Hand-over note after the visit to a brand that sells science kits online, mostly to parents of children from ten up.

They want a desktop robot arm kit that the child builds and then drives: five motors, a gripping hand with a small lamp, a battery base and a wired hand remote. Volume is 50,000 a year. It is a cheap toy, so cost decides most arguments. Parcels get dropped, and one missing or broken piece brings back the whole kit, so they want few different pieces and spares that fit in a letter.

What it must do:
- Lift 100 g at full stretch, held at least 270 mm from the base's turning axis, without tipping in any direction.
- Turn at least 240 degrees at the base, 160 at the shoulder and 100 at the wrist.
- Grip things up to 35 mm wide, and shut fully.
- Make a quarter turn with an empty hand in 12 s or less.
- Hold its pose and load when the control is let go or the cells run flat.
- Survive a child who twists a joint or keeps driving against an end stop.
- Carry a label rating of 3 V and 1.2 W, with two motions running light.
- Play for 20 hours on one set of shop-bought cells, changed without turning the arm over.

Limits: the base stands within 260 x 180 mm, which is also the inside of the carton. Upright height is at most 430 mm, and mass with cells at most 1.4 kg. The child sits up to 0.8 m away. Use is indoors, under EN 71-1 and EN 62115.

The family owns one cross-head screwdriver: no soldering and no glue pot at home.

The maker is an injection moulder of toys. He wants moulds that open straight, with side slides only where nothing else works. His bench labour stops at soldering leads, pressing small parts together and bagging.

**Design reasoning**

**Reach, load and tipping**

1. **Arm lengths.** The shoulder axis lies 70 mm above the table and 4 mm ahead of the turning axis. From there I take 90 mm to the elbow, 112 mm to the wrist and 116 mm to the shut fingertips. The middle of the pads is then 308 mm out, or 286 mm with the fingers wide open, because they swing back as they part. Upright, the arm is 70 + 318 = 388 mm high.

2. **Worst joint.** This is the shoulder at full stretch. The payload asks 0.1 x 9.81 x 0.305 = 0.30 N m. The arm's own weight adds an estimated 0.31, so 0.61 N m in all. I estimate the elbow below 0.5 and the wrist below 0.2.

3. **Cells as counterweight.** Two motors draw 0.4 A. AA cells of about 2.5 Ah would last 6 hours; D cells of 15 Ah give 37, and four weigh 0.56 kg. Under the turntable they would raise the shoulder by about 35 mm, and the arm would have to be turned over to change them. They go behind it instead, centred 111 mm from the axis. Forward, the base tips about a ring 35 mm ahead of the axis: the cells alone give 0.56 x 146 = 82 kg mm, against at most 62 from arm and load. Two feet reach 80 mm out to the sides.

**One drive for every joint**

4. **Worm and spur gears.** Hobby servos would need control electronics and cost too much. A train of spur gears alone needs about three more stages to replace the worm, and runs back under load. I use a 3 V size 130 motor, a single-start worm on 32 teeth, three stages of 10 to 32, and 9 to 36 at the joint: 32 x 3.2³ x 4 = 4,194 to 1. At 7,500 rpm that gives 10.7 degrees a second. The worm's lead angle is 5.7 degrees, against a friction angle of about 6 when greased, too close to say that it holds.

5. **Clutch.** The last fine gear drives its pinion through four sprung arms on a notched hub. It slips at about 0.8 N m on the joint under the motor and 1.25 N m under a hand. The rated 0.75 N m covers the shoulder's 0.61. At 1.25 N m a joint tooth carries 1.25 / 0.0144 = 87 N, or 87 / (5.1 x 0.8 x 0.38) = 56 MPa. Acetal stands about 65 once, but less when twisted often, and the pinion's nine teeth are still to be worked out.

6. **The same gearbox four times.** Cases shaped for each joint would save a little room but need four pairs of moulds. One case, 62 x 42 x 28 mm, serves base, shoulder, elbow and wrist. Its seam runs through the motor's axis, so the motor drops in and the lid traps it. Nuts lie in pockets, so no spanner is needed.

**Arm and hand**

7. **Links.** Two ribbed plates straddle the shoulder and elbow gearboxes. The forearm is its two gearboxes, motor to motor, between two channelled strips.

8. **Wrist ahead of its gearbox.** A hand hinged on the gearbox itself would be 47 mm longer and sweep more room. Two brackets carry the hand 47 mm ahead, and a crank with two rods turns it. At 60 degrees of swing each rod carries 1,250 / (2 x 11 x cos 60°) = 114 N if forced by hand. A 5 x 3.6 mm ABS rod buckles at about 150 N.

9. **Parallel fingers.** Simple scissor jaws would push a wide object out. Two meshing toothed links and two plain ones, all 30 mm long, keep the jaws at a constant angle. The pads open to 42 mm and press together when shut. At the rated 0.3 N m each presses with 0.3 / (2 x 0.029) = 5 N. With a friction of 0.3, two pads hold 3 N against the payload's 1 N.

**Remote and wiring**

10. **Centre tap.** With a single supply, each motor needs two wires and a two-pole reversing switch. Tapping the four cells in the middle gives +3 V and -3 V. One wire per motor is then enough in the remote's cable, and each lever presses a sprung strip onto one rail or the other. Two rails, five motors and the lamp make eight cores, in a flat cable 950 mm long. Letting go opens the contact.

11. **Leads.** They run outside the arm through clips, with slack at each joint, to six plugs on the base. Every motor and lamp lead leaves its case by a notch or slot open to a seam, so none of these is threaded through a hole.

**Making**

- Cases, links and levers: ABS, injection moulded in colour, with walls mostly 1.6 to 2 mm and drafted deep faces. Openings run to a parting wherever they can; slides remain in the tray, lid, band, hand frame and worm.
- Gears, worms and toothed links: moulded acetal, greased with a synthetic grease that is safe on ABS. Worm wheel and step gear share one mould.
- Cell contacts and lever contacts: stamped spring steel, nickel plated.
- Pads: die-cut foam tape. Boards: FR4, to be bought with header, sockets, fuses, lamp switch and lever contacts soldered on, as the maker solders only leads.
- Bought: motors, 2 x 20 mm pins, screws, nuts, LED, slide switch, plugs and cells. All screws have cross heads.

**Assembly**

1. The maker solders the leads and presses the worms onto the motors. He drops the lid's two screws into their wells and presses a ring in over each.
2. Stack each gear train on its two pins, greased; lay in motor and nuts (the hand has no nuts); close with three screws.
3. Push the contacts into the tray, screw in the base gearbox and its band, then fit joint gear and turntable disc.
4. Screw the shoulder gearbox to the turntable cover, and the cover to the disc.
5. Screw the board to the battery lid, plug in the battery lead and fit the cover over both; put in the cells, hook the lid in at the rear and screw it down.
6. Build forearm and hand, and join them to the shoulder with the two plates.
7. Clip and plug in the leads; build and connect the remote.

To change cells, undo two screws, which stay in the lid. Loops in the leads let the lid lie beside the tray.

**Check against the brief**

- 100 g at 270 mm: met on reach, at 286 mm or more; 0.61 N m needed, 0.75 rated. The lift is to be tested.
- Tipping: forward met, 82 against 62 kg mm. Rearward met: the centre of gravity stays within 111 + 52 = 163 mm of the axis, and the tray reaches 180. Sideways, the centre of gravity moves about 0.61 / 9.81 / 1.2 = 52 mm out, and the line from foot to rear corner lies about 60 mm out. To be tested; if it tips, each foot can grow by 9 mm and still fit the carton.
- Turning 240, 160 and 100 degrees: met. The base turns 270 degrees and the wrist 120. The shoulder turns 180, but over the battery box the elbow meets the board cover about 10 degrees short of that. Folded down, the forearm meets the base before the elbow's own stop.
- Grip of 35 mm: met, 42 mm; shuts fully.
- Quarter turn in 12 s: base met, 8.4 s. The shoulder is slower under the arm's weight, about 10 s by estimate; to be tested.
- Holding the pose: to be tested, as the worm's margin is slim. If it creeps, a worm of 6 mm pitch diameter instead of 5 brings the lead angle down to 4.8 degrees.
- Rough handling: to be tested. The toothed links reach 64 MPa when the fingers are forced, almost all that acetal has. They and their pinion need wider teeth, or the clutch must slip sooner under a hand.
- 3 V, 1.2 W: met, 2 x 0.2 A x 3 V.
- 20 hours: met by capacity, 37 hours. The cells are changed from above.
- Base 260 x 180 mm: met, 229 x 160, so the tray lies flat in the carton. Height 430 mm: met, 388. Mass 1.4 kg: met, 1.22.
- Child at 0.8 m: met narrowly. The 950 mm cable leaves at the rear, so in front it reaches about 0.7 m from the turning axis, where a child sitting 0.8 m away holds the remote.
- One screwdriver: to be tested. Every screw has a cross recess, but one driver must fit heads from 3.8 to 5 mm, and a child must be able to press in the gear pins. All screws must be ordered with one recess size; pins that prove too tight go to the maker's bench. The pads stick by themselves.
- Few pieces, small spares: 33 moulded shapes, with gearboxes, gears and levers repeated. The larger base pieces are too big for a letter. Question to the brand: may these few go as small parcels? Parcel drops are to be tested.
- EN 71-1 and EN 62115: missed so far on two points; the rest is to be tested. Only a mark on the floor warns of a reversed cell, and a jammed motor may not trip its 0.5 A resettable fuse. Before release, the tray must keep a reversed cell from making contact. A plain rib won't do: a free tongue springs out about 2.6 mm, and a cell's plus pole stands only 1.5 mm proud, so the tongue would still reach a flat end. To be worked out are plus contacts that stay behind a rib and yet press firmly on the pole, and a web between the two cells of each row. The motor fuses must be chosen from the measured stall current so that they carry the 0.5 A of a slipping clutch but trip in a jam, or each motor needs a thermal cut-out. The model has neither change yet. The lid's screws are captive: from an open well they would drop out once undone, so each has a 6.8 mm flange that can't pass the 5.2 mm bore of its ring. The rings' grip is to be tested.
- Cost: not costed. Moulds, bought pieces and bench time must be priced for 50,000 a year before release.

Still open: the six plugs are alike and unkeyed, and blue and orange leads each occur twice, so plugs can be swapped; and no clip holds the leads on the turntable. Each lead needs its own colour and a keyed, marked plug, and the turntable cover needs a clip.

design.py (build123d, millimetres) builds the pieces and their assembly, and ends with product, the parts list, where each made piece names the folder of its shop programs. Its other words: bodies: what moves as one, the first standing still; joins: how the copies of a body hold; joints: a tree, each at 0 in the pose drawn; stops: copies that meet at the end of a range; loops: pins that close a linkage; couples: gears, screws, belts and cables; cables: drawn only; order: each copy with the way it comes from, and how far; show: about six seconds of the product at work; bends: pressed aside as the other moves; yearly: how many are made in a year; spec: the ratings, loads, sizes and flows of such a product; drives: what moves each axis; tools: tool points with their payload. Part 1 of 3:

FILE: design.py
"""Five-motor desktop robot arm kit with a battery base and a wired lever remote."""

from functools import cache
from math import acos, atan2, copysign, cos, degrees, pi, radians, sin, sqrt, tan

from build123d import *


# ---------------------------------------------------------------- axes and pose
SHOULDER_X, SHOULDER_Z = 4, 70
UPPER_ARM, FOREARM = 90, 112
CRANK_X = 65  # elbow axis to the wrist gearbox's axis
YAW, UPPER_ANGLE, FORE_ANGLE, HAND_ANGLE = -30, 153, 7, -2  # the three arm angles from the level
GRIP_SHUT, GRIP_OPEN = 15, 77  # finger links, from the hand's axis
REMOTE_AT, REMOTE_TURN = (184, 112), -12

# ---------------------------------------------------------------- moulding and fits
WALL, CASE_WALL = 1.8, 1.6
DRAFT, RIB_DRAFT, UNDRAFTED = 1, 0.6, 3  # two angles, and the depth that needs none
SHUT_OFF = 3  # the lean of an opening in which the mould's halves shut on each other
PLAY = 0.2  # at link pivots
LEAD_IN = 0.3

# ---------------------------------------------------------------- fasteners
TAP_D, TAP_L, TAP_PILOT, TAP_CLEAR, TAP_WELL = 2.3, 8, 1.85, 2.6, 5.2
POST_D, WELL_BOSS_D = 5, 7.8
BOLT_D, BOLT_L, BOLT_CLEAR, NUT_AF, NUT_H = 2.5, 6, 2.7, 5, 2  # ISO 7045 and ISO 4032 M2.5
PIVOT_SCREW = dict(d=2.6, length=6, flange=9, head=5)
WRIST_SCREW = dict(PIVOT_SCREW, flange=11)
LINK_SCREW = dict(d=2, length=5, flange=6.4, head=3.8)
LID_SCREW = dict(d=TAP_D, length=TAP_L, flange=6.8, head=4.4)
PIVOT_PILOT, LINK_PILOT = 2.1, 1.6

# ---------------------------------------------------------------- gear train, heights from the output face
# Teeth, worms, pins, journals, clutches and the joint gears' bores run in a synthetic grease that is safe on ABS (PAO, NLGI 2)
FINE, COARSE = 0.5, 0.8  # modules
PINION_Z, WHEEL_Z, OUTPUT_Z, JOINT_Z, SECTOR_Z = 10, 32, 9, 36, 25  # teeth
# Shift, addendum and dedendum in modules; the wheels' long teeth keep their overlap when the play opens the centres
PINION_FORM, WHEEL_FORM = (0.3, 0.95, 1.45), (-0.3, 1.2, 1.25)
OUTPUT_FORM, JOINT_FORM = (0.4, 0.9, 1.3), (0, 1.1, 1.25)
BACKLASH = 0.08  # in modules, on each gear
FINE_CENTRES = FINE * (PINION_Z + WHEEL_Z) / 2
COARSE_CENTRES = COARSE * ((OUTPUT_Z + JOINT_Z) / 2 + OUTPUT_FORM[0])
PIN_D, PIN_L, PIN_FOOT, PIN_SPARE = 2, 20, 6.1, 0.7  # ISO 2338, and the room for its length to stray
GEAR_BORE, PIN_SEAT, PIN_PRESS, WORM_BORE = 2.1, 2.05, 1.97, 1.9
HUB_PLAY, END_PLAY, PIN_LEAD_IN = 0.1, 0.2, 0.2
LOWER_PINION, STEP_PINION, STEP_WHEEL, STEP_WEB = 5.6, 2.25, 1.9, 1.3  # face widths and the wheels' web
STEP_HUB_D = 3.7
DECK_TOP, DECK_UNDER = 5.2, 7  # the wall that the output pinion runs in
JOURNAL_D, COLLAR_D = 10.4, 12.4
CLUTCH_Z, CLUTCH_H, CLUTCH_HUB_D = 7.9, 5.3, 7.6
CLUTCH_ARMS, CLUTCH_SLIT_R, CLUTCH_SLIT, CLUTCH_SLIT_ENDS = 4, 5.5, 1, (-17, 44)  # the last: degrees from an arm's nose
CLUTCH_NOSE, CLUTCH_FLANK, CLUTCH_NOTCHES = 0.3, 50, 8  # it slips at about 0.8 N m on the joint under the motor, 1.25 under a hand
STEP_Z = (7.9, 13.4, 15.5)  # lower gear, step gear, worm wheel
WORM_D, WORM_L, WORM_CENTRES = 6, 10, 10.35
MOTOR_D, MOTOR_FLATS, MOTOR_L, MOTOR_SHAFT, MOTOR_SHAFT_L = 20.1, 15.1, 25, 9.4, 38  # size 130 motor
MOTOR_NOSE_D, MOTOR_NOSE_L, MOTOR_TAIL_D, MOTOR_TAIL_L = 6.15, 1.7, 9.9, 2.3
TAG_PITCH, TAG_BACK, TAG_H = 8, 22.6, 1.7  # its solder tags, on one flat of the end cap
MOTOR_Z = STEP_Z[2] + STEP_PINION + STEP_WHEEL / 2
MOTOR_BACK, WORM_START = 12, 4.2  # wheel's pin to the motor's face; that face to the worm
PEG_D, PEG_R, PEG_L, PEG_SOCKET = 3.6, 7.5, 2.8, 3.75  # the joint gear's four keys

# ---------------------------------------------------------------- joint gearbox
BOX_R, BOX_STRETCH, BOX_FLAT, BOX_T = 27.5, 3, 21, 28  # the round end's centre lies ahead of the pivot
BOX_TAIL, MOTOR_Y, TAIL_HALF, TAIL_Z = 31.4, -3.4, 12, 6.6  # the tail is deep enough for the motor's tags and leads
SEAM = MOTOR_Z
RECESS_D, PIVOT_D, PIVOT_OUT = 32, 6, 5
NUT_X, NUT_Z, NUT_FACE, NOTCH = 7, BOX_T / 2, 19.3, 12.5
BRACKET_HOLE, SPARE_HOLE = (21.5, 15), (-15, 17)
BOX_SCREWS = [(1, -12), (-19.5, 11.5), (24, -7.4)]
BOX_SCREW_Z = 8.2
WIRE_SLOT_Z, WIRE_GRIP = 8.9, 1.05  # slots and notches are narrower than the leads are thick and grip them


def polar(r, angle, centre=(0, 0)):
    return centre[0] + r * cos(radians(angle)), centre[1] + r * sin(radians(angle))


def behind(pin_b, motor_y):
    """The worm wheel's pin: one worm distance from the motor, one gear distance from the output pin."""
    y = motor_y + WORM_CENTRES
    return pin_b[0] - sqrt(FINE_CENTRES**2 - (y - pin_b[1]) ** 2), y


PIN_B = polar(COARSE_CENTRES, 14)
PIN_A = behind(PIN_B, MOTOR_Y)

# ---------------------------------------------------------------- arm links
GAP = 0.3  # between a link and its gearbox
DISC_D, HUB_D, HUB_WELL, HUB_SEAT, PLATE_T = 35, 12.8, 9.6, 4.6, 7.7
BEAM_W, BEAM_GROOVE = 18, 3.7
STOP_TAB_R, STOP_TAB_ANGLE = 20.3, 75
STRIP_L, STRIP_W, STRIP_H, STRIP_DIP = 88, 17, 4.2, 3
BRACKET_T, BRACKET_BOSS, BRACKET_END_D = 2.2, 3.6, 22
CRANK_D, CRANK_R, ROD_Z, ROD_T = 29, 11, 9, 3.6
ROD_L = FOREARM - CRANK_X
STUD_D, EYE_D, BAR_W = 4.2, 7.2, 5
TRUNNION_D, TRUNNION_FLATS, TRUNNION_RIGHT, TRUNNION_LEFT = 9, (7.4, 6.6), 17.8, 22
WRIST_DISC_D, WRIST_DISC_Y, WRIST_DISC_T = 25, 17.8, 3.4
WRIST_HUB_H = 4.3  # round the key, under the screw's flange
WRIST_SWING, WRIST_PEG_D, WRIST_PEG_R, WRIST_GROOVE = 60, 3.2, 7.5, 1.5  # the wrist's end stops
CLIP_X, CLIP_L, CLIP_WINDOW, HOLDER_X, HOLDER_L, CLIP_WALL = 47, 12, (3.2, 5.6), 64, 6, 1.2
CLIP_JAW, CLIP_LEG, BARB, BARB_PLAY = 1.85, 1.1, 0.5, 0.15
CLIP_SEAT, HOLDER_SEAT, LEG_WINDOW = 1.8, 1.25, 2.1  # heights of the rebates that the barbs catch in, and the inner leg's way through the web
BEAM_WEB = (2.9, 4.5)

# ---------------------------------------------------------------- hand, from the wrist axis
HAND_TOP = 12.5  # where the train's output face lies
HAND_DECK, HAND_BOTTOM = HAND_TOP - DECK_TOP, HAND_TOP - BOX_T
BARREL_D, BARREL_HALF, CHEEK_T = 21, 13.7, 2.2
HAND_MOTOR_X = 25.5
SECTOR_AT, PLAIN_AT, FINGER_LINK = (32, 10), (53, 4), 30
SECTOR_CENTRES = COARSE * ((OUTPUT_Z + SECTOR_Z) / 2 + OUTPUT_FORM[0])
HAND_PINION = polar(SECTOR_CENTRES, -35, SECTOR_AT)
HAND_PIN_B = HAND_PINION[::-1]  # the train lies across the hand, output upward
HAND_PIN_A = (HAND_PIN_B[0] + sqrt(FINE_CENTRES**2 - (HAND_PIN_B[1] - HAND_MOTOR_X - WORM_CENTRES) ** 2), HAND_MOTOR_X + WORM_CENTRES)
HAND_MOTOR_Y = HAND_PIN_A[0] - MOTOR_BACK
HAND_SCREWS = [(0, 0), (16.5, 7), (41.5, -10.9)]
HAND_SCREW_Z = -6.4
LINK_Z, LINK_T, SECTOR_T, SECTOR_POST_D = HAND_DECK + PLAY, 3, 5, 5
SECTOR_HUB_D, SECTOR_HUB_H = 8.4, 9.6
GRIP_STOP, GRIP_STOP_D = polar(17, -GRIP_OPEN - 17, (SECTOR_AT[0], -SECTOR_AT[1])), 4  # ends the opening
FINGER_L, FINGER_H, FINGER_WEB, KNUCKLE_D = 55, 11.4, 8, 6.4
JAW_FACE, JAW_TOE = -16.7, 3  # at the tip; toed in, the jaws lie parallel once the pivots' play is taken up
PAD, PAD_CORNER = (26, 11, 1.5), 1
FINGER_PIVOT = (PLAIN_AT[0] - SECTOR_AT[0], PLAIN_AT[1] - SECTOR_AT[1])
LAMP_D, LAMP_X, NOSE_X = 5, 58, 60.5
LAMP_LEAD_X = 54.7
GUARD_D, GUARD_L = 13.2, 1.8  # the collar round the motor's tail
SHIELD_X, SHIELD_W, SHIELD_TOP, SHIELD_CROWN, SHIELD_T = (15, 63), (32, 21), 21.5, 220, 2.2
SHIELD_SCREW, SHIELD_SCREW_Z, SECTOR_POST_TOP = (19.8, 0), 10.4, 18.8

# ---------------------------------------------------------------- base
BASE_R, BASE_REAR, BASE_HALF, TRAY_H, TRAY_WALL, TRAY_FRONT = 48, -180, 38, 37.3, 2, -27
BAY_FRONT = -44
FLOOR_Z = 9.5  # the round floor that carries the base gearbox
BASE_FACE = FLOOR_Z + BOX_T
FOOT_Y, FOOT_W, FOOT_TIP_H = 80, 18, 4.5
COLUMN, COLUMN_D = (-66, 43), 11
LID_RING_H, LID_RING_PRESS = 2.4, 0.08  # a lid screw rises 6.2 to leave the tray, and its ring stops it at 7.9
CELL_D, CELL_L, CELL_Y, CELL_Z = 34, 61, 17.4, 19.2  # IEC LR20
BAY_X = (BASE_REAR + TRAY_WALL + BAY_FRONT) / 2
CRADLES = [BAY_X + d for d in (-46, -15, 15, 46)]
CONTACT_W, CONTACT_H, CONTACT_T, CONTACT_R, CONTACT_CORNER = 18, 35, 0.35, 1.75, 1
TONGUE_W, TONGUE_ROOT, TONGUE = 7, 30, [(0, 22), (13.5, -52), (2, 0)]  # flats and the bends after them
TONGUE_GAP, TONGUE_RELIEF, TONGUE_FREE = 2.2, 1.1, 11  # the last: degrees that a cell pushes it back
CONTACT_HOLE, CONTACT_HOLE_D = (6.3, 32.8), 1.5  # where a lead is soldered
BACKSTOP, BACKSTOP_TOP = 2.8, 16.5  # a rib behind each tongue ends its travel before it yields
BAY_HALF = (BAY_FRONT - BASE_REAR - TRAY_WALL) / 2 - (TRAY_H - TRAY_WALL) * tan(radians(DRAFT))  # at the floor
BAND_H, BAND_IN, BAND_RIBS, BAND_RIB = 27.9, 43.7, 3, 2.4
BAND_SCREWS = [polar(41.2, a) for a in (0, 115, -115)]
BAND_GATE = (0, BAND_IN + 0.6)
TABLE_Z, TABLE_TOP = BASE_FACE + GAP, SHOULDER_Z - BOX_FLAT
TABLE_SCREWS, TABLE_SCREW_Z = [polar(37, a) for a in (45, 135, 225, 315)], 46.4
TABLE_DISC_D, STOP_R, STOP_H = 92, 39, 3
TABLE_KEY_R, TABLE_KEY_W = 44.2, 2  # lets the cover onto the disc one way only
LID_TOP, LID_SHOULDER = 46, 49
HOOD_X, HOOD_HALF, HOOD_TOP = (-163, -70), 21, 58.5
HOOD_RIBS, HOOD_RIB_END = (-104, -110, -116, -122), HOOD_HALF + 3.5
CAP, CAP_D, CAP_TOP = (-139, 14), 17, 65
BLOCK_X, BLOCK_HALF, HOOD_SCREW = (HOOD_X[1] + PLAY, -51), 18.5, (-67.2, 0)  # the lid's raised block, whose screw holds the cover's front edge
HOOK_Y, HOOK_W, HOOK_Z, HOOK_TOE = 4, 2, (31.5, 34), 1.7  # the lid's two hooks in the tray's rear wall
HOLDER_AT, HOLDER_SIZE, HOLDER_ROOF = (-82.5, 29), (7, 6.8), 53  # the lid's wire holders, inside
BOARD_T, BOARD_Z, BOARD_X, BOARD_HALF = 1.6, 48.6, (-160, -84), 18.5
BOARD_SCREW = (-97, 13)
HEADER_X, HEADER_PITCH, SOCKET_PITCH = -114, 2.54, 2.5  # pin header; JST XH sockets
HEADER_ROWS = [HEADER_X + (k - 2.5) * HEADER_PITCH for k in range(6)]
SOCKET_PINS = 9.2  # a socket's mouth to its row of pins
RIBBON_MOUTH = HOOD_X[0] - 0.3  # the remote's plug stands out of the cover
BATTERY_HOLE = (-75.6, 0)

# ---------------------------------------------------------------- remote
REMOTE_W, REMOTE_FRONT, REMOTE_REAR, REMOTE_H, REMOTE_ROUND, REMOTE_WAIST = 132, -46, 38, 27, 12, 7
REMOTE_SEAM, REMOTE_WALL = REMOTE_H / 2, 2
LEVER_ROW, LEVER_X = 17, (21, 45)
LEVERS = [(x, LEVER_ROW, 0) for x in sorted(s * x for x in LEVER_X for s in (1, -1))] + [(0, -15, 90)]
LEVER_Z, LEVER_W, LEVER_R, LEVER_H, LEVER_AXLE, LEVER_SWING = 21.4, 18, 10, 19, 5, 8
ROCKER_L, PAD_REACH = 15, 16.7  # from the axle to the rocker's end, and to the pad under the leaf's tip
PAD_BOARD_TOP = LEVER_Z - LEVER_AXLE / 2 - 0.1
REMOTE_SCREW_X = sum(LEVER_X) / 2
REMOTE_SCREWS = [(s * REMOTE_SCREW_X, y) for s in (1, -1) for y in (29, -17)]
LEAF_W, LEAF_T, LEAF_R, LEAF_FREE = 14, 0.15, 0.9, 3  # the last: degrees that the lever holds each wing down
LEAF = [(2.6, 14), (11.8, -33), (2, 0)]  # flats and the bends after them; 2.5 N on the lever's grip closes it
LEAF_TAB, LEAF_TAB_W = [(7.2, -90), (2, 0)], 4.4
SWITCH_AT, SWITCH_THROW = (0, LEVER_ROW), 2
SWITCH, SWITCH_HANDLE, SWITCH_HANDLE_H = (3.7, 8.6, 3.6), 1.5, 3  # slide switch SS-12D00
KNOB_Z = 5  # over the board
RIBBON_Y, RIBBON_LOOP_Y = 25.5, 31  # the cable comes up through a slot in the board and loops down into its holes, so a pull spares the solder
RIBBON_CORES, RIBBON_PITCH, WIRE_D = 8, 1.27, 1.2
LINES = ["LAMP", "GRIP", "WRIST", "ELBOW", "SHOULDER", "BASE"]  # the cores between the two rails, and the header's rows


# ================================================================ sketches and features
def outline(*corners):
    """A polygon; a corner (x, y, r) is rounded."""
    with BuildSketch() as sketch:
        Polygon(*[c[:2] for c in corners], align=None)
        for x, y, r in (c for c in corners if len(c) > 2 and c[2]):
            fillet(sketch.vertices().sort_by_distance((x, y, 0))[0], r)
    return sketch.sketch


def rect(x0, x1, y0, y1, r=0):
    return outline((x0, y0, r), (x1, y0, r), (x1, y1, r), (x0, y1, r))


def circles(d, *centres):
    with BuildSketch() as sketch:
        with Locations(*(centres or [(0, 0)])):
            Circle(d / 2)
    return sketch.sketch


def both(point):
    """A point and its mirror image across the x axis."""
    return [(point[0], point[1]), (point[0], -point[1])]


def row(count, pitch):
    return [(k - (count - 1) / 2) * pitch for k in range(count)]


def mirrored(*corners):
    """An outline that is symmetric about the x axis, from its upper half."""
    return outline(*corners, *[(c[0], -c[1], *c[2:]) for c in reversed(corners)])


def inside(profile, by):
    """The profile set in all round."""
    return Sketch([Face(profile.face().outer_wire().offset_2d(-by, kind=Kind.ARC))]) if by else profile


def prism(profile, z0, z1, angle=DRAFT, plane=Plane.XY):
    """The profile at z0 drawn out to z1; it narrows on the way by the draft angle."""
    solids = []
    for face in profile.faces():
        solid = Solid.extrude(Pos(0, 0, z0) * face, (0, 0, z1 - z0))
        if angle:
            sides = [f for f in solid.faces() if abs(f.normal_at().Z) < 0.01]
            solid = solid.draft(sides, Plane.XY.offset(z0), angle if z1 > z0 else -angle)
        solids.append(plane.location * solid)
    return Part() + solids


def pad(profile, z0, z1, angle=DRAFT, plane=Plane.XY):
    add(prism(profile, z0, z1, angle, plane))


def pocket(profile, z0, z1, angle=DRAFT, plane=Plane.XY):
    add(prism(profile, z0, z1, angle, plane), mode=Mode.SUBTRACT)


def spun(*corners, at=((0, 0),), plane=Plane.XY):
    """Corners (r, z) revolved about z, once at each place."""
    solid = Solid.revolve((Plane.XZ.location * outline(*corners)).face(), 360, Axis.Z)
    return Part() + [plane.location * Pos(*p) * solid for p in at]


def taper(z0, z1, straight):
    """How much a round's radius at each end differs from that at its middle."""
    depth = abs(z1 - z0)
    return 0 if straight or depth <= UNDRAFTED + 0.01 else depth / 2 * tan(radians(RIB_DRAFT))


def core_pins(d, z0, z1, *centres, lead=0, plane=Plane.XY, straight=False):
    """The pins of cored holes from z0 to z1, with a lead-in at z0."""
    way, off = 1 if z1 > z0 else -1, taper(z0, z1, straight)
    mouth = [(d / 2 + off + lead, z0), (d / 2 + off, z0 + way * lead)] if lead else [(d / 2 + off, z0)]
    return spun((0, z0), *mouth, (d / 2 - off, z1), (0, z1), at=centres or [(0, 0)], plane=plane)


def holes(*sizes, **more):
    add(core_pins(*sizes, **more), mode=Mode.SUBTRACT)


def studs(d, z0, z1, *centres, plane=Plane.XY, straight=False):
    """Pivots and pegs from z0 to z1, with a lead-in at z1."""
    way, off = 1 if z1 > z0 else -1, taper(z0, z1, straight)
    tip = [(d / 2 - off, z1 - way * LEAD_IN), (d / 2 - off - LEAD_IN, z1)]
    add(spun((0, z0), (d / 2 + off, z0), *tip, (0, z1), at=centres or [(0, 0)], plane=plane))


def rim(part, z):
    """The outer edges of the level faces at z."""
    level = [f for f in part.faces().filter_by(Plane.XY) if abs(f.center().Z - z) < 1e-4]
    return [e for f in level for e in f.outer_wire().edges()]


ALONG_Y = Plane(origin=(0, 0, 0), x_dir=(1, 0, 0), z_dir=(0, -1, 0))  # sketch in x and z
ALONG_X = Plane.YZ  # sketch in y and z


def gear(module, teeth, shift, addendum, dedendum):
    """Involute teeth of 20 degrees with fully rounded roots, the first one on the x axis."""
    pressure, pitch = radians(20), module * teeth / 2
    base, tip, root = pitch * cos(pressure), pitch + module * (addendum + shift), pitch - module * (dedendum - shift)
    start = max(base, root + module / 2)

    def half(r):
        roll = acos(base / r)
        return degrees((pi / 2 + 2 * shift * tan(pressure) - BACKLASH) / teeth + tan(pressure) - pressure - tan(roll) + roll)

    step, flank, edges = 360 / teeth, (start, (start + tip) / 2, tip), []
    for a in (k * step for k in range(teeth)):
        up, down = [polar(r, a - half(r)) for r in flank], [polar(r, a + half(r)) for r in reversed(flank)]
        gap = down[2], polar(root, a + step / 2), polar(start, a + step - half(start))
        edges += [Edge.make_three_point_arc(*up), Edge.make_line(up[2], down[0]), Edge.make_three_point_arc(*down), Edge.make_three_point_arc(*gap)]
    return Sketch([Face(Wire(edges))])


def bent_strip(thickness, radius, run):
    """Side view of a strip whose underside starts at the origin along +x. run: (flat, bend after it); a positive bend folds up."""
    at, heading, faces = (0, thickness / 2), 0, []
    for flat, bend in run:
        if flat:
            end = polar(flat, heading, at)
            faces.append(outline(*[polar(thickness / 2, heading + a, p) for p, a in ((at, -90), (end, -90), (end, 90), (at, 90))]))
            at = end
        if bend:
            side = 90 if bend > 0 else -90
            centre = polar(radius + thickness / 2, heading + side, at)
            inner, outer = ([polar(r, heading - side + bend * f, centre) for f in (0, 0.5, 1)] for r in (radius, radius + thickness))
            with BuildSketch() as arc:
                with BuildLine():
                    ThreePointArc(*inner)
                    ThreePointArc(*outer)
                    Line(inner[0], outer[0])
                    Line(inner[2], outer[2])
                make_face()
            faces.append(arc.sketch)
            at, heading = polar(radius + thickness / 2, heading - side + bend, centre), heading + bend
    return Sketch() + faces


# ================================================================ gear train
@cache
def make_worm():
    lead, root = pi * FINE, WORM_D / 2 - 2.45 * FINE
    gap = lambda r: (lead / 2 + 0.1) / 2 + (r - WORM_D / 2 + FINE) * tan(radians(20))
    out = WORM_D / 2 + 0.1
    section = Plane.XZ.location * outline((root, -gap(root)), (out, -gap(out)), (out, gap(out)), (root, gap(root)))
    turn = Solid.sweep(section.face(), Wire([Edge.make_helix(lead, lead, root)]), is_frenet=True)
    with BuildPart() as worm:
        add(spun((0, 0), (root - 0.1, 0), (WORM_D / 2, 0.6), (WORM_D / 2, WORM_L - 0.6), (root - 0.1, WORM_L), (0, WORM_L), plane=Plane.XY.rotated((0, 0, 100))))
        for k in range(-1, 7):
            add(Pos(0, 0, k * lead) * turn, mode=Mode.SUBTRACT)
        holes(WORM_BORE, 0, WORM_L, lead=LEAD_IN, straight=True)
    return worm.part


def wheel_on_pinion(pinion):
    top = pinion + STEP_WHEEL
    pad(gear(FINE, PINION_Z, *PINION_FORM), 0, pinion, 0)
    pad(gear(FINE, WHEEL_Z, *WHEEL_FORM), pinion, top, 0)
    pocket(circles(12), top, pinion + STEP_WEB, 0)
    pad(circles(STEP_HUB_D), pinion + STEP_WEB, top, 0)
    holes(GEAR_BORE, 0, top, lead=PIN_LEAD_IN, straight=True)


@cache
def make_step_gear():
    with BuildPart() as step:
        wheel_on_pinion(STEP_PINION)
    return step.part


@cache
def make_lower_gear():
    """Its long pinion takes the whole width of the clutch gear."""
    with BuildPart() as lower:
        wheel_on_pinion(LOWER_PINION)
    return lower.part


def clutch_nose(play=0):
    """A nose on the x axis, or with play the notch that it lies in."""
    tip, height = CLUTCH_HUB_D / 2 - CLUTCH_NOSE - play, CLUTCH_NOSE + 0.25
    half = 0.15 + play / 2
    return mirrored((tip, half), (tip + height, half + height / tan(radians(CLUTCH_FLANK))))


@cache
def make_clutch_gear():
    """Four curved spring arms, each free at one end, lay their noses in the notches of the output pinion's hub."""
    tip, root = CLUTCH_SLIT_ENDS
    with BuildSketch() as slit:
        SlotArc(Edge.make_three_point_arc(*[polar(CLUTCH_SLIT_R, a) for a in (tip, (tip + root) / 2, root)]), CLUTCH_SLIT)
        add(Rot(0, 0, tip) * rect(3, CLUTCH_SLIT_R, -CLUTCH_SLIT / 2, CLUTCH_SLIT / 2))
    turns = [Rot(0, 0, 360 / CLUTCH_ARMS * k) for k in range(CLUTCH_ARMS)]
    with BuildPart() as clutch:
        pad(gear(FINE, WHEEL_Z, *WHEEL_FORM), 0, CLUTCH_H, 0)
        pocket(circles(CLUTCH_HUB_D + HUB_PLAY) + [turn * slit.sketch for turn in turns] - [turn * clutch_nose() for turn in turns], 0, CLUTCH_H, 0)
    return clutch.part


@cache
def make_output_pinion():
    shoulder, top = CLUTCH_Z + CLUTCH_H - 0.2, STEP_Z[1] - 0.1
    notches = [Rot(0, 0, 360 / CLUTCH_NOTCHES * k) * clutch_nose(0.03) for k in range(CLUTCH_NOTCHES)]
    with BuildPart() as pinion:
        pad(gear(COARSE, OUTPUT_Z, *OUTPUT_FORM), DECK_TOP, 0, 0)
        studs(JOURNAL_D, DECK_UNDER + 0.1, DECK_TOP)
        pad(circles(COLLAR_D), DECK_UNDER + 0.05, CLUTCH_Z - 0.05, 0)
        pad(circles(CLUTCH_HUB_D) - notches, CLUTCH_Z - 0.05, shoulder, 0)
        pad(circles(STEP_HUB_D), shoulder, top, 0)
        holes(PIN_SEAT, top, PIN_FOOT - 0.1, lead=PIN_LEAD_IN, straight=True)
        pocket(circles(3), 0, PIN_FOOT - 1.2)
    return pinion.part


PEGS = [polar(PEG_R, a) for a in (45, 135, 225, 315)]


@cache
def make_joint_gear():
    face = DECK_TOP - 0.1
    with BuildPart() as joint:
        pad(gear(COARSE, JOINT_Z, *JOINT_FORM), -GAP, face, 0)
        pocket(circles(22) - circles(9.8), face, 1.7)
        studs(PEG_D, -GAP, -GAP - PEG_L, *PEGS)
        holes(PIVOT_D + PLAY, face, -GAP, lead=LEAD_IN)
    return joint.part


# ================================================================ joint gearbox
def box_outline(inset=0):
    ends = circles(2 * (BOX_R - inset), (0, 0), (BOX_STRETCH, 0))
    return ends & rect(-40, 40, inset - BOX_FLAT, BOX_FLAT - inset)


def tail_outline(inset=0, front=-12):
    return rect(inset - BOX_TAIL, front, MOTOR_Y - TAIL_HALF + inset, MOTOR_Y + TAIL_HALF - inset, max(2.2 - inset, 0.6))


def notch_outline(inset=0):
    """Where the lid's tabs come down into the shell's flats, seen from the side."""
    return outline((inset - NOTCH, NUT_Z), (NOTCH - inset, NUT_Z), (NOTCH + 1 - inset, SEAM + 1), (inset - NOTCH - 1, SEAM + 1))


MOTOR_FACE = PIN_A[0] - MOTOR_BACK
MOTOR_AXIS = [(MOTOR_Y, MOTOR_Z)]
WIRE_SLOT_X = MOTOR_FACE - TAG_BACK - WIRE_D / 2
NUTS = [(x, side) for side in (1, -1) for x in (NUT_X, -NUT_X)]


def motor_section(play=0):
    return circles(MOTOR_D + 2 * play) & rect(-15, 15, -MOTOR_FLATS / 2 - play, MOTOR_FLATS / 2 + play)


def motor_openings():
    """Seats for the motor's two bosses, and the holes for the mounting screws: half in the shell, half in the lid."""
    holes(MOTOR_NOSE_D + 0.1, MOTOR_FACE, MOTOR_FACE + 2, *MOTOR_AXIS, plane=ALONG_X)
    holes(MOTOR_TAIL_D + 0.1, -BOX_TAIL - 1, -BOX_TAIL + 2, *MOTOR_AXIS, plane=ALONG_X)
    for side in (1, -1):
        holes(BOLT_CLEAR, side * 15.8, side * (BOX_FLAT + 1), (NUT_X, NUT_Z), (-NUT_X, NUT_Z), plane=ALONG_Y, straight=True)


def wire_slot():
    """The motor's two leads are pushed down into it, one above the other."""
    side = [(WIRE_GRIP / 2, WIRE_SLOT_Z), (WIRE_GRIP / 2 + 0.03, WIRE_SLOT_Z + 2.8), (1, SEAM + 0.5)]
    return Pos(WIRE_SLOT_X, 0) * outline(*side, *[(-x, z) for x, z in reversed(side)])


def pin_seats(pin_a, pin_b, level=lambda z: z):
    """Bosses for the pins' upper ends; beside the worm wheel, half a sleeve keeps the step gear down."""
    wheel_end, gear_end = (level(z + STEP_PINION + STEP_WHEEL + END_PLAY) for z in (STEP_Z[2], STEP_Z[1]))
    away = degrees(atan2(pin_b[1] - pin_a[1], pin_b[0] - pin_a[0]))
    pad(circles(POST_D + 0.2, pin_a, pin_b), level(BOX_T - CASE_WALL), wheel_end, RIB_DRAFT)
    pad(Pos(*pin_b) * Rot(0, 0, away) * ((circles(POST_D - 0.1) - circles(PIN_SEAT + 0.7)) & rect(0, 3, -3, 3)), wheel_end, gear_end, 0)
    holes(PIN_SEAT, wheel_end, level(PIN_FOOT + PIN_L + PIN_SPARE), pin_a, pin_b, lead=LEAD_IN, straight=True)


@cache
def make_gearbox_shell():
    boss_top = BOX_SCREW_Z + CASE_WALL
    with BuildPart() as shell:
        pad(box_outline(), SEAM, 0, RIB_DRAFT)
        chamfer(rim(shell.part, 0), 0.7)
        pad(tail_outline(), SEAM, TAIL_Z, RIB_DRAFT)
        pocket(box_outline(CASE_WALL), SEAM, CASE_WALL, RIB_DRAFT)
        pocket(tail_outline(CASE_WALL), SEAM, TAIL_Z + CASE_WALL, RIB_DRAFT)
        # recess for the joint gear, and the output pinion's bearing
        pad(circles(RECESS_D + 2 * CASE_WALL) + circles(JOURNAL_D + 3.4, PIN_B), 1, DECK_UNDER)
        pad(circles(4.6, PIN_A), DECK_UNDER, STEP_Z[0] - 0.1, 0)
        # motor cradle
        pad(rect(MOTOR_FACE + 0.1, MOTOR_FACE + 0.1 + CASE_WALL, -15.5, 15.5), 1, SEAM, RIB_DRAFT)
        saddle = prism(rect(-13.6, -12, -20, 20), 1, SEAM - 2, RIB_DRAFT) & prism(box_outline(0.8), SEAM, 0, 0)
        add(saddle - prism(Pos(*MOTOR_AXIS[0]) * motor_section(0.05), -15, -10, 0, ALONG_X))
        # nut slots
        for x, side in NUTS:
            pad(rect(x - 4, x + 4, side * 15.9, side * 20), 1, NUT_Z, RIB_DRAFT)
            pad(rect(x - 3.8, x - 2.6, side * 16.1, side * 18.9) + rect(x + 2.6, x + 3.8, side * 16.1, side * 18.9), NUT_Z, NUT_Z + 2, 0)
            pocket(rect(x - 1.5, x + 1.5, side * (NUT_FACE - NUT_H - 0.1), side * NUT_FACE), NUT_Z, CASE_WALL, RIB_DRAFT)
            pocket(rect(x - NUT_AF / 2 - 0.1, x + NUT_AF / 2 + 0.1, side * (NUT_FACE - NUT_H - 0.15), side * NUT_FACE), NUT_Z, NUT_Z - 2.1, 0)
        # screw bosses
        pad(circles(WELL_BOSS_D + 0.4, *BOX_SCREWS), 1, boss_top + 0.8)
        pad(circles(POST_D, *both(BRACKET_HOLE)), 1, 7.4)
        pocket(circles(RECESS_D), 0, DECK_TOP)
        studs(PIVOT_D, DECK_TOP, -PIVOT_OUT)
        holes(PIVOT_PILOT, -PIVOT_OUT, DECK_UNDER, lead=LEAD_IN)
        pocket(circles(JOURNAL_D + 0.6, PIN_B), 0, DECK_TOP)
        holes(JOURNAL_D + PLAY, DECK_UNDER, DECK_TOP, PIN_B, lead=LEAD_IN)
        holes(PIN_PRESS, STEP_Z[0] - 0.1, PIN_FOOT, PIN_A, lead=PIN_LEAD_IN)
        pocket(circles(TAP_WELL + 0.2, *BOX_SCREWS), 0, BOX_SCREW_Z, RIB_DRAFT)
        holes(POST_D + 0.15, boss_top + 0.8, boss_top, *BOX_SCREWS, lead=LEAD_IN)
        holes(TAP_CLEAR, BOX_SCREW_Z, boss_top, *BOX_SCREWS)
        holes(TAP_PILOT, 0, 7.4, *both(BRACKET_HOLE), lead=LEAD_IN)
        holes(TAP_PILOT, 0, CASE_WALL, *both(SPARE_HOLE))
        for side in (1, -1):
            pocket(notch_outline(), side * 19, side * (BOX_FLAT + 1), 0, ALONG_Y)
        pocket(wire_slot(), -6, -13, 0, ALONG_Y)
        motor_openings()
    return shell.part


@cache
def make_gearbox_lid():
    ceiling, post_end = BOX_T - CASE_WALL, BOX_SCREW_Z + CASE_WALL
    with BuildPart() as lid:
        pad(box_outline() + tail_outline(), SEAM, BOX_T, RIB_DRAFT)
        chamfer(rim(lid.part, BOX_T), 0.7)
        pocket(box_outline(CASE_WALL) + tail_outline(CASE_WALL), SEAM, ceiling, RIB_DRAFT)
        # tabs that close the shell's flats, and the ribs that keep the nuts down
        for side in (1, -1):
            add(prism(rect(-20, 20, side * (BOX_FLAT - CASE_WALL), side * BOX_FLAT), SEAM, NUT_Z, RIB_DRAFT) & prism(notch_outline(0.1), -25, 25, 0, ALONG_Y))
        for x, side in NUTS:
            pad(rect(x - 0.8, x + 0.8, side * 17.3, side * 20), ceiling + 0.5, NUT_Z + 3, RIB_DRAFT)
        # motor seat and vents
        pad(rect(MOTOR_FACE + 0.1, MOTOR_FACE + 0.1 + CASE_WALL, MOTOR_Y - 6, MOTOR_Y + 6), ceiling, SEAM, RIB_DRAFT)
        for x in (-25, -8):
            pad(rect(x - 0.7, x + 0.7, MOTOR_Y - 6, MOTOR_Y + 6), ceiling, MOTOR_Z + MOTOR_FLATS / 2 + 0.05, 0)
        for y in (MOTOR_Y - 4.5, MOTOR_Y + 4.5):
            pocket(rect(-22, -11, y - 0.8, y + 0.8, 0.6), BOX_T, ceiling, 0)
        # pin seats, posts and the idle pivot
        pin_seats(PIN_A, PIN_B)
        pad(circles(POST_D + 0.35, *BOX_SCREWS), ceiling, post_end, RIB_DRAFT)
        pad(Rot(0, 0, 149.5) * rect(BOX_R - 4, BOX_R - 1, -1.4, 1.4), ceiling + 0.5, SEAM + 0.3, RIB_DRAFT)  # ties the rear post to the wall
        holes(TAP_PILOT, post_end, ceiling - 0.5, *BOX_SCREWS, lead=LEAD_IN)
        pad(circles(POST_D, *both(BRACKET_HOLE)), ceiling, BOX_T - 7.4)
        holes(TAP_PILOT, BOX_T, BOX_T - 7.4, *both(BRACKET_HOLE), lead=LEAD_IN)
        holes(TAP_PILOT, BOX_T, ceiling, *both(SPARE_HOLE))
        studs(PIVOT_D, BOX_T, BOX_T + PIVOT_OUT)
        holes(PIVOT_PILOT, BOX_T + PIVOT_OUT, ceiling, lead=LEAD_IN)
        motor_openings()
    return lid.part


# ================================================================ arm links
def dome(d, at=((0, 0),)):
    """A link's domed disc with its hub, standing on z = 0."""
    return spun((0, 0), (d / 2, 0), (d / 2 - 0.05, 2, 0.8), (d / 2 - 5, 5, 6), (HUB_D / 2, 5.7), (HUB_D / 2 - 0.1, PLATE_T, 0.5), (0, PLATE_T), at=at)


def hollow_hub(d, *centres):
    """Cores a dome out, and leaves its bearing sleeve and the four sockets for a joint gear's keys."""
    keys = [(x + px, y + py) for x, y in centres for px, py in PEGS]
    room = spun((4.7, 0), (d / 2 - CASE_WALL, 0), (d / 2 - CASE_WALL - 0.05, 0.9), (d / 2 - 5.6, 3.4), (4.75, 3.4), at=centres)
    add(room - prism(circles(PEG_D + 2.6, *keys), 4, 0), mode=Mode.SUBTRACT)
    holes(PEG_SOCKET, 0, PEG_L + 0.2, *keys, lead=LEAD_IN)
    holes(HUB_WELL, PLATE_T, HUB_SEAT, *centres)
    holes(PIVOT_D + PLAY, 0, HUB_SEAT, *centres, lead=LEAD_IN)


def clip_places(places, length, edge, reach):
    """Plan of the clips' seats, from the inner leg's window to a reach past the beam's edge. A place: x, and the side."""
    inner = edge - CLIP_JAW + BARB_PLAY - LEG_WINDOW
    return Sketch() + [rect(x - length / 2 - PLAY, x + length / 2 + PLAY, side * inner, side * (edge + reach)) for x, side in places]


CLIP_SEATS = ([(CLIP_X, 1), (CLIP_X, -1)], CLIP_L, BEAM_W / 2)
HOLDER_SEATS = ([(s * (HOLDER_X - CRANK_X / 2), s) for s in (1, -1)], HOLDER_L, STRIP_W / 2)


def clip_rebates():
    return prism(clip_places(*CLIP_SEATS, 20), 0, CLIP_SEAT, 0)


def holder_rebates():
    return prism(clip_places(*HOLDER_SEATS, 20), 0, HOLDER_SEAT, 0)


@cache
def make_upper_arm_plate():
    ends, pitch = [(0, 0), (UPPER_ARM, 0)], (BEAM_W - 2) / 3
    with BuildPart() as plate:
        pad(rect(10, UPPER_ARM - 10, -BEAM_W / 2, BEAM_W / 2), 0, PLATE_T, RIB_DRAFT)
        for y in (-pitch, 0, pitch):
            pocket(rect(8, UPPER_ARM - 8, y - BEAM_GROOVE / 2, y + BEAM_GROOVE / 2), PLATE_T, BEAM_WEB[1], RIB_DRAFT)
            pocket(rect(19, UPPER_ARM - 19, y - BEAM_GROOVE / 2, y + BEAM_GROOVE / 2, 1), 0, BEAM_WEB[0], RIB_DRAFT)
        add(dome(DISC_D, ends))
        for angle in (STOP_TAB_ANGLE, -STOP_TAB_ANGLE):
            pad(Rot(0, 0, angle) * rect(15, STOP_TAB_R, -2, 2, 0.5), 0, 3, 0)
        hollow_hub(DISC_D, *ends)
        pocket(clip_places(*CLIP_SEATS, BARB_PLAY - CLIP_JAW), PLATE_T, BEAM_WEB[0], RIB_DRAFT)
        add(clip_rebates(), mode=Mode.SUBTRACT)
    return plate.part


def strip_side(z0, z1, reach=STRIP_L / 2 + 1):
    """Side view of a forearm strip between two heights: it dips between the two gearboxes."""
    line = [(-reach, 0), (-14, 0), (-10.5, -STRIP_DIP), (10.5, -STRIP_DIP), (14, 0), (reach, 0)]
    return outline(*[(x, z + z0) for x, z in line], *[(x, z + z1) for x, z in reversed(line)])


STRIP_BOLTS = [(end * CRANK_X / 2 + x, 0) for end in (-1, 1) for x in (-NUT_X, NUT_X)]


@cache
def make_forearm_strip():
    half = STRIP_W / 2
    with BuildPart() as strip:
        pad(rect(-STRIP_L / 2, STRIP_L / 2, -half, half, 1.5), -STRIP_DIP, STRIP_H, RIB_DRAFT)
        add(prism(strip_side(0, STRIP_H), -STRIP_W, STRIP_W, 0, ALONG_Y), mode=Mode.INTERSECT)
        above_web = prism(strip_side(WALL, 10), -STRIP_W, STRIP_W, 0, ALONG_Y)
        for y0, y1 in ((-2.85, 2.85), (4.4, half - 1.8), (1.8 - half, -4.4)):
            add(prism(rect(-50, 50, y0, y1), STRIP_H, -STRIP_DIP, RIB_DRAFT) & above_web, mode=Mode.SUBTRACT)
        pocket(clip_places(*HOLDER_SEATS, BARB_PLAY - CLIP_JAW), STRIP_H, HOLDER_SEAT, RIB_DRAFT)
        add(holder_rebates(), mode=Mode.SUBTRACT)
        holes(BOLT_CLEAR + 0.2, WALL, 0, *STRIP_BOLTS)
    return strip.part


@cache
def make_wrist_bracket():
    """About the wrist gearbox's axis; a low wall on its inner face follows the gearbox's round end."""
    wrist = (ROD_L, 0)
    plan = (mirrored((17, 19.3, 3), (25, 19.3, 8), (ROD_L + 3, 10.4)) + circles(BRACKET_END_D, wrist)) - circles(2 * 19.5)
    with BuildPart() as bracket:
        pad(plan, 0, BRACKET_T, 0)
        pad(Pos(BOX_STRETCH, 0) * (circles(2 * BOX_R + 3.2) - circles(2 * BOX_R)) & rect(0, 40, -14, 14), 0, -3, 0)
        pad(circles(BRACKET_END_D - 2, wrist), BRACKET_T, BRACKET_BOSS, 15)
        pocket(circles(16, wrist) - circles(13, wrist), BRACKET_BOSS, BRACKET_BOSS - 0.5, 0)
        with BuildSketch():  # the groove whose ends stop the hand's peg
            SlotArc(Edge.make_three_point_arc(*[polar(WRIST_PEG_R, 180 + a, wrist) for a in (-WRIST_SWING, 0, WRIST_SWING)]), WRIST_PEG_D + 2 * PLAY)
        extrude(amount=WRIST_GROOVE, mode=Mode.SUBTRACT)
        holes(TRUNNION_D + PLAY, 0, BRACKET_BOSS, wrist, lead=LEAD_IN)
        holes(TAP_CLEAR, 0, BRACKET_T, *both(BRACKET_HOLE))
    return bracket.part


CRANK_STUDS = both((0, CRANK_R))


def rod_studs(z0, shoulder):
    """Two hollow posts whose studs carry the wrist rods."""
    pad(circles(EYE_D, *CRANK_STUDS), z0, shoulder)
    studs(STUD_D, shoulder, shoulder + ROD_T + PLAY, *CRANK_STUDS)
    holes(LINK_PILOT, shoulder + ROD_T + PLAY, z0, *CRANK_STUDS, lead=LEAD_IN)


@cache
def make_crank_disc():
    with BuildPart() as crank:
        add(dome(CRANK_D))
        rod_studs(0, ROD_Z - 0.1)
        hollow_hub(CRANK_D, (0, 0))
        pocket(circles(3.6, *CRANK_STUDS), 0, 5.4)
    return crank.part


def trunnion_key(play=0):
    x, y = ((across + play) / 2 for across in TRUNNION_FLATS)
    return rect(-x, x, -y, y)


WRIST_DISC_SHOULDER = BOX_T / 2 + GAP + ROD_Z - 0.1 - WRIST_DISC_Y


@cache
def make_wrist_disc():
    with BuildPart() as disc:
        pad(circles(WRIST_DISC_D), 0, WRIST_DISC_T, 0)
        chamfer(rim(disc.part, WRIST_DISC_T), 1)
        pad(circles(TRUNNION_D + 4), WRIST_DISC_T, WRIST_HUB_H, 0)
        rod_studs(0, WRIST_DISC_SHOULDER)
        pocket(trunnion_key(0.15) & circles(TRUNNION_D + 0.15), 0, WRIST_HUB_H, RIB_DRAFT)
    return disc.part


def link_bar(length, thickness):
    eyes = (0, 0), (length, 0)
    pad(circles(EYE_D, *eyes) + rect(0, length, -BAR_W / 2, BAR_W / 2), 0, thickness, RIB_DRAFT if thickness > UNDRAFTED else 0)
    pocket(rect(5, length - 5, -1, 1, 0.9), thickness, thickness - 1, 0)
    holes(STUD_D + PLAY, 0, thickness, *eyes, lead=LEAD_IN)


@cache
def make_wrist_rod():
    with BuildPart() as rod:
        link_bar(ROD_L, ROD_T)
    return rod.part


def clip_jaw(catch):
    """Seen along a rib whose top lies at y = 0 and whose outer face lies at x = 0: the corners of the two barbed legs that snap over it."""
    back, end = -CLIP_JAW - CLIP_LEG, -catch - 1
    outer = [(0, end), (-BARB, -catch - 0.1), (-BARB, -catch), (0, -catch), (0, 0)]
    inner = [(-CLIP_JAW - x, *rest) for x, *rest in reversed(outer)]
    return [*outer, *inner, (back, end), (back, CLIP_WALL, 1)]


def clip_body(section, length):
    pad(section, 0, length / 2, RIB_DRAFT)
    mirror(about=Plane.XY)


@cache
def make_wire_clip():
    (w, h), t = CLIP_WINDOW, CLIP_WALL
    body = outline(*clip_jaw(PLATE_T - CLIP_SEAT + BARB_PLAY), (w + 2 * t, t, 1.5), (w + 2 * t, -h - t, 1.5))
    with BuildPart() as clip:
        clip_body(body - rect(t, w + t, -h, 0, 0.6) - rect(w, w + 3, -h / 2 - 0.5, -h / 2 + 0.5), CLIP_L)
    return clip.part


@cache
def make_wire_holder():
    """Grips the lower strip's rib, and reaches round the wrist gearbox to hold the leads against its lid."""
    t, lid, top = CLIP_WALL, (BOX_T - STRIP_W) / 2, -STRIP_H - BOX_FLAT + 6
    gap, catch = lid + 3.4, STRIP_H - HOLDER_SEAT + BARB_PLAY
    outer = [(gap - 4.4, t, 1), (gap + t, t - STRIP_H, 2), (gap + t, top, 1.6), (lid + 0.3, top)]
    inner = [(lid + 0.3, top + t), (gap, top + t, 0.5), (gap, -STRIP_H + 0.5, 1), (gap - 4.9, 0), (t, 0), (t, -catch - 1)]
    with BuildPart() as holder:
        clip_body(outline(*clip_jaw(catch), *outer, *inner), HOLDER_L)
    return holder.part


# ================================================================ hand
HAND_MOTOR_Z = HAND_TOP - MOTOR_Z
HAND_MOTOR_END = HAND_MOTOR_Y - MOTOR_L
HAND_TAIL = HAND_MOTOR_END - CASE_WALL - 2 * PLAY
HAND_LEAD_Y = HAND_MOTOR_Y - TAG_BACK + 0.6
HAND_PINS = HAND_PIN_A[::-1], HAND_PINION
TUB_HALF = BARREL_HALF - CHEEK_T - PLAY
GEAR_ROOM_X, LAMP_WALL_X = 54.2, LAMP_X - 1.4


def hand_outline(half, rear=0):
    """Plan of the hand's case: the motor lies across it on the right, the lamp in its nose."""
    x0, x1 = HAND_MOTOR_X - TAIL_HALF, HAND_MOTOR_X + TAIL_HALF
    right = [(rear, -half), (x0, -half), (x0, HAND_TAIL, 2.2), (x1, HAND_TAIL, 2.2), (x1, -16.5), (46, -15, 5), (53, -6.8), (NOSE_X, -5, 2)]
    left = [(NOSE_X, 5, 2), (53, 6.8), (48.5, 12.5, 10), (41, 20, 8), (20, 20, 4), (16, half), (rear, half)]
    return outline(*right, *left)


def barrel(d, half, way):
    """The half of the wrist barrel above (1) or below (-1) the seam, with drafted ends."""
    return prism(circles(d), -20, 20, 0, ALONG_Y) & prism(rect(-15, 15, -half, half), 0, way * 15)


def lamp_seat():
    r = LAMP_D / 2 + 0.05  # 5 mm LED
    corners = [(0, LAMP_WALL_X - 0.5), (1.9, LAMP_WALL_X - 0.5), (1.9, LAMP_X - 0.05), (3, LAMP_X - 0.05), (3, LAMP_X + 1.05), (r, LAMP_X + 1.05), (r, NOSE_X + 1), (0, NOSE_X + 1)]
    return spun(*corners, plane=ALONG_X)


def wire_notch(at):
    """On the seam, for two leads side by side."""
    return outline((at - 1.5, -WIRE_GRIP), (at + 1.5, -WIRE_GRIP), (at + 1.8, 0.5), (at - 1.8, 0.5))


def tail_seat(d):
    """A U about the motor's axis, open to the seam."""
    depth = -HAND_MOTOR_Z
    flare = d / 2 + depth * tan(radians(SHUT_OFF))
    return Pos(HAND_MOTOR_X, HAND_MOTOR_Z) * ((circles(d) & rect(-d, d, -d, 0)) + outline((-d / 2, 0), (d / 2, 0), (flare, depth), (-flare, depth)))


def trunnion_pilots():
    inner = BARREL_HALF - CHEEK_T - 0.5
    return [core_pins(PIVOT_PILOT, side * end, side * inner, lead=LEAD_IN, plane=ALONG_Y) for side, end in ((1, TRUNNION_RIGHT), (-1, TRUNNION_LEFT))]

@cache
def make_hand_frame():
    ceiling, post_end, cheek = HAND_TOP - DECK_UNDER, HAND_SCREW_Z + CASE_WALL, BARREL_HALF - CHEEK_T
    plan = hand_outline(BARREL_HALF)
    with BuildPart() as frame:
        pad(plan, 0, HAND_DECK)
        add(barrel(BARREL_D, BARREL_HALF, 1))
        pad(Pos(HAND_MOTOR_X, HAND_TAIL) * rect(-GUARD_D / 2 - 0.3, GUARD_D / 2 + 0.3, -GUARD_L, 1), 0, 1.2, 0)
        pocket(inside(plan, CASE_WALL) & (rect(5, 11, -cheek, cheek) + rect(11, LAMP_WALL_X, -40, 40)), 0, ceiling)
        add(barrel(BARREL_D - 2 * CASE_WALL, cheek, 1), mode=Mode.SUBTRACT)
        # cheeks and trunnions; the left one has four flats for the wrist disc
        add(barrel(BARREL_D, BARREL_HALF, -1) & prism(rect(-15, 15, cheek, 20) + rect(-15, 15, -20, -cheek), 0, -15))
        studs(TRUNNION_D, cheek + 1, TRUNNION_RIGHT, plane=ALONG_Y, straight=True)
        studs(TRUNNION_D, -cheek - 1, -TRUNNION_LEFT, plane=ALONG_Y, straight=True)
        pocket(circles(11) - trunnion_key(), -WRIST_DISC_Y, -TRUNNION_LEFT, 0, ALONG_Y)
        for side in (1, -1):
            studs(WRIST_PEG_D, side * (cheek + 1), side * (BOX_T / 2 + WRIST_GROOVE - PLAY), (-WRIST_PEG_R, 0), plane=ALONG_Y, straight=True)
        add(trunnion_pilots(), mode=Mode.SUBTRACT)
        # the shield's screw well, and the pivots of the finger links
        pad(circles(WELL_BOSS_D + 0.4, SHIELD_SCREW), HAND_DECK, SECTOR_POST_TOP, RIB_DRAFT)
        holes(POST_D + 0.15, SECTOR_POST_TOP, SHIELD_SCREW_Z + CASE_WALL, SHIELD_SCREW, lead=LEAD_IN)
        pocket(circles(TAP_WELL, SHIELD_SCREW), ceiling, SHIELD_SCREW_Z)
        holes(TAP_CLEAR, SHIELD_SCREW_Z, SHIELD_SCREW_Z + CASE_WALL, SHIELD_SCREW)
        studs(SECTOR_POST_D, HAND_DECK, SECTOR_POST_TOP, *both(SECTOR_AT))
        holes(2, ceiling, SECTOR_POST_TOP, *both(SECTOR_AT))
        studs(STUD_D, HAND_DECK, LINK_Z + LINK_T + PLAY, *both(PLAIN_AT))
        studs(GRIP_STOP_D, HAND_DECK, HAND_DECK + LINK_T, GRIP_STOP)
        holes(LINK_PILOT, LINK_Z + LINK_T + PLAY, ceiling, *both(PLAIN_AT), lead=LEAD_IN)
        # seats of the gear train, ribs on the motor, and screw posts
        pad(circles(4.6, HAND_PINS[0]), ceiling, HAND_TOP - STEP_Z[0] + 0.1, 0)
        holes(PIN_PRESS, HAND_TOP - STEP_Z[0] + 0.1, HAND_TOP - PIN_FOOT, HAND_PINS[0], lead=PIN_LEAD_IN)
        holes(JOURNAL_D + PLAY, ceiling, HAND_DECK, HAND_PINION, lead=LEAD_IN)
        for y in (HAND_MOTOR_Y - 4, HAND_MOTOR_Y - 20):
            pad(rect(HAND_MOTOR_X - 5, HAND_MOTOR_X + 2, y - 0.7, y + 0.7), ceiling, HAND_MOTOR_Z + MOTOR_FLATS / 2 + 0.05)
        pad(circles(POST_D + 0.3, HAND_SCREWS[0]), 9.3, post_end, RIB_DRAFT)
        pad(circles(POST_D + 0.25, *HAND_SCREWS[1:]), ceiling + 0.5, post_end, RIB_DRAFT)
        holes(TAP_PILOT, post_end, ceiling - 0.5, *HAND_SCREWS, lead=LEAD_IN)
        add(lamp_seat(), mode=Mode.SUBTRACT)
    return frame.part


@cache
def make_hand_tub():
    floor, boss_top, nose = HAND_BOTTOM + CASE_WALL, HAND_SCREW_Z + CASE_WALL, -5.5
    plan = hand_outline(TUB_HALF, 7)
    room = inside(plan, CASE_WALL)
    with BuildPart() as tub:
        pad(plan & rect(0, GEAR_ROOM_X, -40, 40), 0, HAND_BOTTOM)
        chamfer(rim(tub.part, HAND_BOTTOM), 0.7)
        pad(plan & rect(GEAR_ROOM_X - 1, 70, -40, 40), 0, nose)
        add(barrel(BARREL_D, TUB_HALF, -1))
        pocket(room & rect(0, GEAR_ROOM_X - CASE_WALL, -40, 40), 0, floor)
        pocket(rect(50, LAMP_WALL_X, -3.6, 3.6), 0, nose + CASE_WALL)
        add(barrel(BARREL_D - 2 * CASE_WALL, TUB_HALF - CASE_WALL, -1), mode=Mode.SUBTRACT)
        pocket(rect(5, 9.5, CASE_WALL - TUB_HALF, TUB_HALF - CASE_WALL), 0, -5)
        pocket(wire_notch(LAMP_LEAD_X), 3, 10, 0, ALONG_Y)
        # motor cradle
        pad(rect(HAND_MOTOR_X - 7, HAND_MOTOR_X + 7, HAND_MOTOR_Y + 0.1, HAND_MOTOR_Y + 0.1 + CASE_WALL), floor, HAND_MOTOR_Z, RIB_DRAFT)
        holes(MOTOR_NOSE_D + 0.1, -HAND_MOTOR_Y, -HAND_MOTOR_Y - 2, (HAND_MOTOR_X, HAND_MOTOR_Z), plane=ALONG_Y)
        # the end wall takes the worm's thrust; a collar round the motor's tail guards the end of its shaft
        guard = Pos(HAND_MOTOR_X, HAND_TAIL) * rect(-GUARD_D, GUARD_D, -GUARD_L, 0.8)
        add(prism(tail_seat(GUARD_D), 0, 40, 0, ALONG_Y) & prism(guard, 0, HAND_BOTTOM))
        pocket(tail_seat(MOTOR_TAIL_D + 0.1), -HAND_MOTOR_END, 40, 0, ALONG_Y)
        pocket(wire_notch(HAND_LEAD_Y), HAND_MOTOR_X - TAIL_HALF - 1, HAND_MOTOR_X, 0, ALONG_X)
        for y in (HAND_MOTOR_Y - 4, HAND_MOTOR_Y - 20):
            pad(rect(HAND_MOTOR_X - 6, HAND_MOTOR_X + 6, y - 0.7, y + 0.7), floor, HAND_MOTOR_Z - MOTOR_FLATS / 2 - 0.05, 0)
        # pin seats and screw wells
        pin_seats(*HAND_PINS, lambda z: HAND_TOP - z)
        pad(circles(WELL_BOSS_D + 0.3, HAND_SCREWS[0]), -9.3, boss_top + 0.8)
        pad(circles(WELL_BOSS_D + 0.4, *HAND_SCREWS[1:]), floor - 0.3, boss_top + 0.8)
        pocket(circles(TAP_WELL + 0.2, *HAND_SCREWS), HAND_BOTTOM, HAND_SCREW_Z, RIB_DRAFT)
        holes(POST_D + 0.15, boss_top + 0.8, boss_top, *HAND_SCREWS, lead=LEAD_IN)
        holes(TAP_CLEAR, HAND_SCREW_Z, boss_top, *HAND_SCREWS)
        add(lamp_seat(), mode=Mode.SUBTRACT)
    return tub.part


def shield_crown(below=0):
    """The shield's shallow spherical face, or one that lies below it."""
    return Pos(20, 0, SHIELD_TOP - SHIELD_CROWN) * Rot(90, 0, 0) * Solid.make_sphere(SHIELD_CROWN - below).rotate(Axis.Z, -90)


@cache
def make_hand_shield():
    (x0, x1), (wide, narrow) = SHIELD_X, SHIELD_W
    sleeve_end, post_end = LINK_Z + SECTOR_HUB_H + PLAY, SHIELD_SCREW_Z + CASE_WALL
    with BuildPart() as shield:
        pad(mirrored((x0, wide / 2 - 1, 3), (x0 + 26, wide / 2, 60), (x1, narrow / 2, 4)), 10, 25, 0)
        add(shield_crown(), mode=Mode.INTERSECT)
        add(shield_crown(SHIELD_T), mode=Mode.SUBTRACT)
        add(prism(rect(42, 58, -0.6, 0.6, 0.5), 10, 25, 0) - shield_crown(0.6), mode=Mode.SUBTRACT)
        pad(circles(7.8, *both(SECTOR_AT)), SHIELD_TOP - 1.3, sleeve_end, RIB_DRAFT)
        holes(SECTOR_POST_D + 0.05, sleeve_end, SECTOR_POST_TOP + 0.4, *both(SECTOR_AT), lead=LEAD_IN)
        pad(circles(POST_D, SHIELD_SCREW), SHIELD_TOP - 1.3, post_end, RIB_DRAFT)
        holes(TAP_PILOT, post_end, SHIELD_TOP - WALL, SHIELD_SCREW, lead=LEAD_IN)
    return shield.part


@cache
def make_toothed_link():
    """Its teeth stand a quarter pitch off the arm, so the same piece serves left and right."""
    knuckle = (FINGER_LINK, 0)
    with BuildPart() as link:
        pad(Rot(0, 0, 90 / SECTOR_Z) * gear(COARSE, SECTOR_Z, *JOINT_FORM), 0, SECTOR_T, 0)
        pad(outline((8, -3), (FINGER_LINK, -BAR_W / 2), (FINGER_LINK, BAR_W / 2), (8, 3)) + circles(EYE_D, knuckle), 0, LINK_T, 0)
        pocket(circles(14.6), SECTOR_T, 2, 0)
        pad(circles(SECTOR_HUB_D), 2, SECTOR_HUB_H, RIB_DRAFT)
        holes(SECTOR_POST_D + PLAY, 0, SECTOR_HUB_H, lead=LEAD_IN)
        holes(STUD_D + PLAY, 0, LINK_T, knuckle, lead=LEAD_IN)
    return link.part


@cache
def make_plain_link():
    with BuildPart() as link:
        link_bar(FINGER_LINK, LINK_T)
    return link.part


JAW = Pos(FINGER_L, JAW_FACE) * Rot(0, 0, -JAW_TOE)  # at the finger's tip, with x along the jaw's face
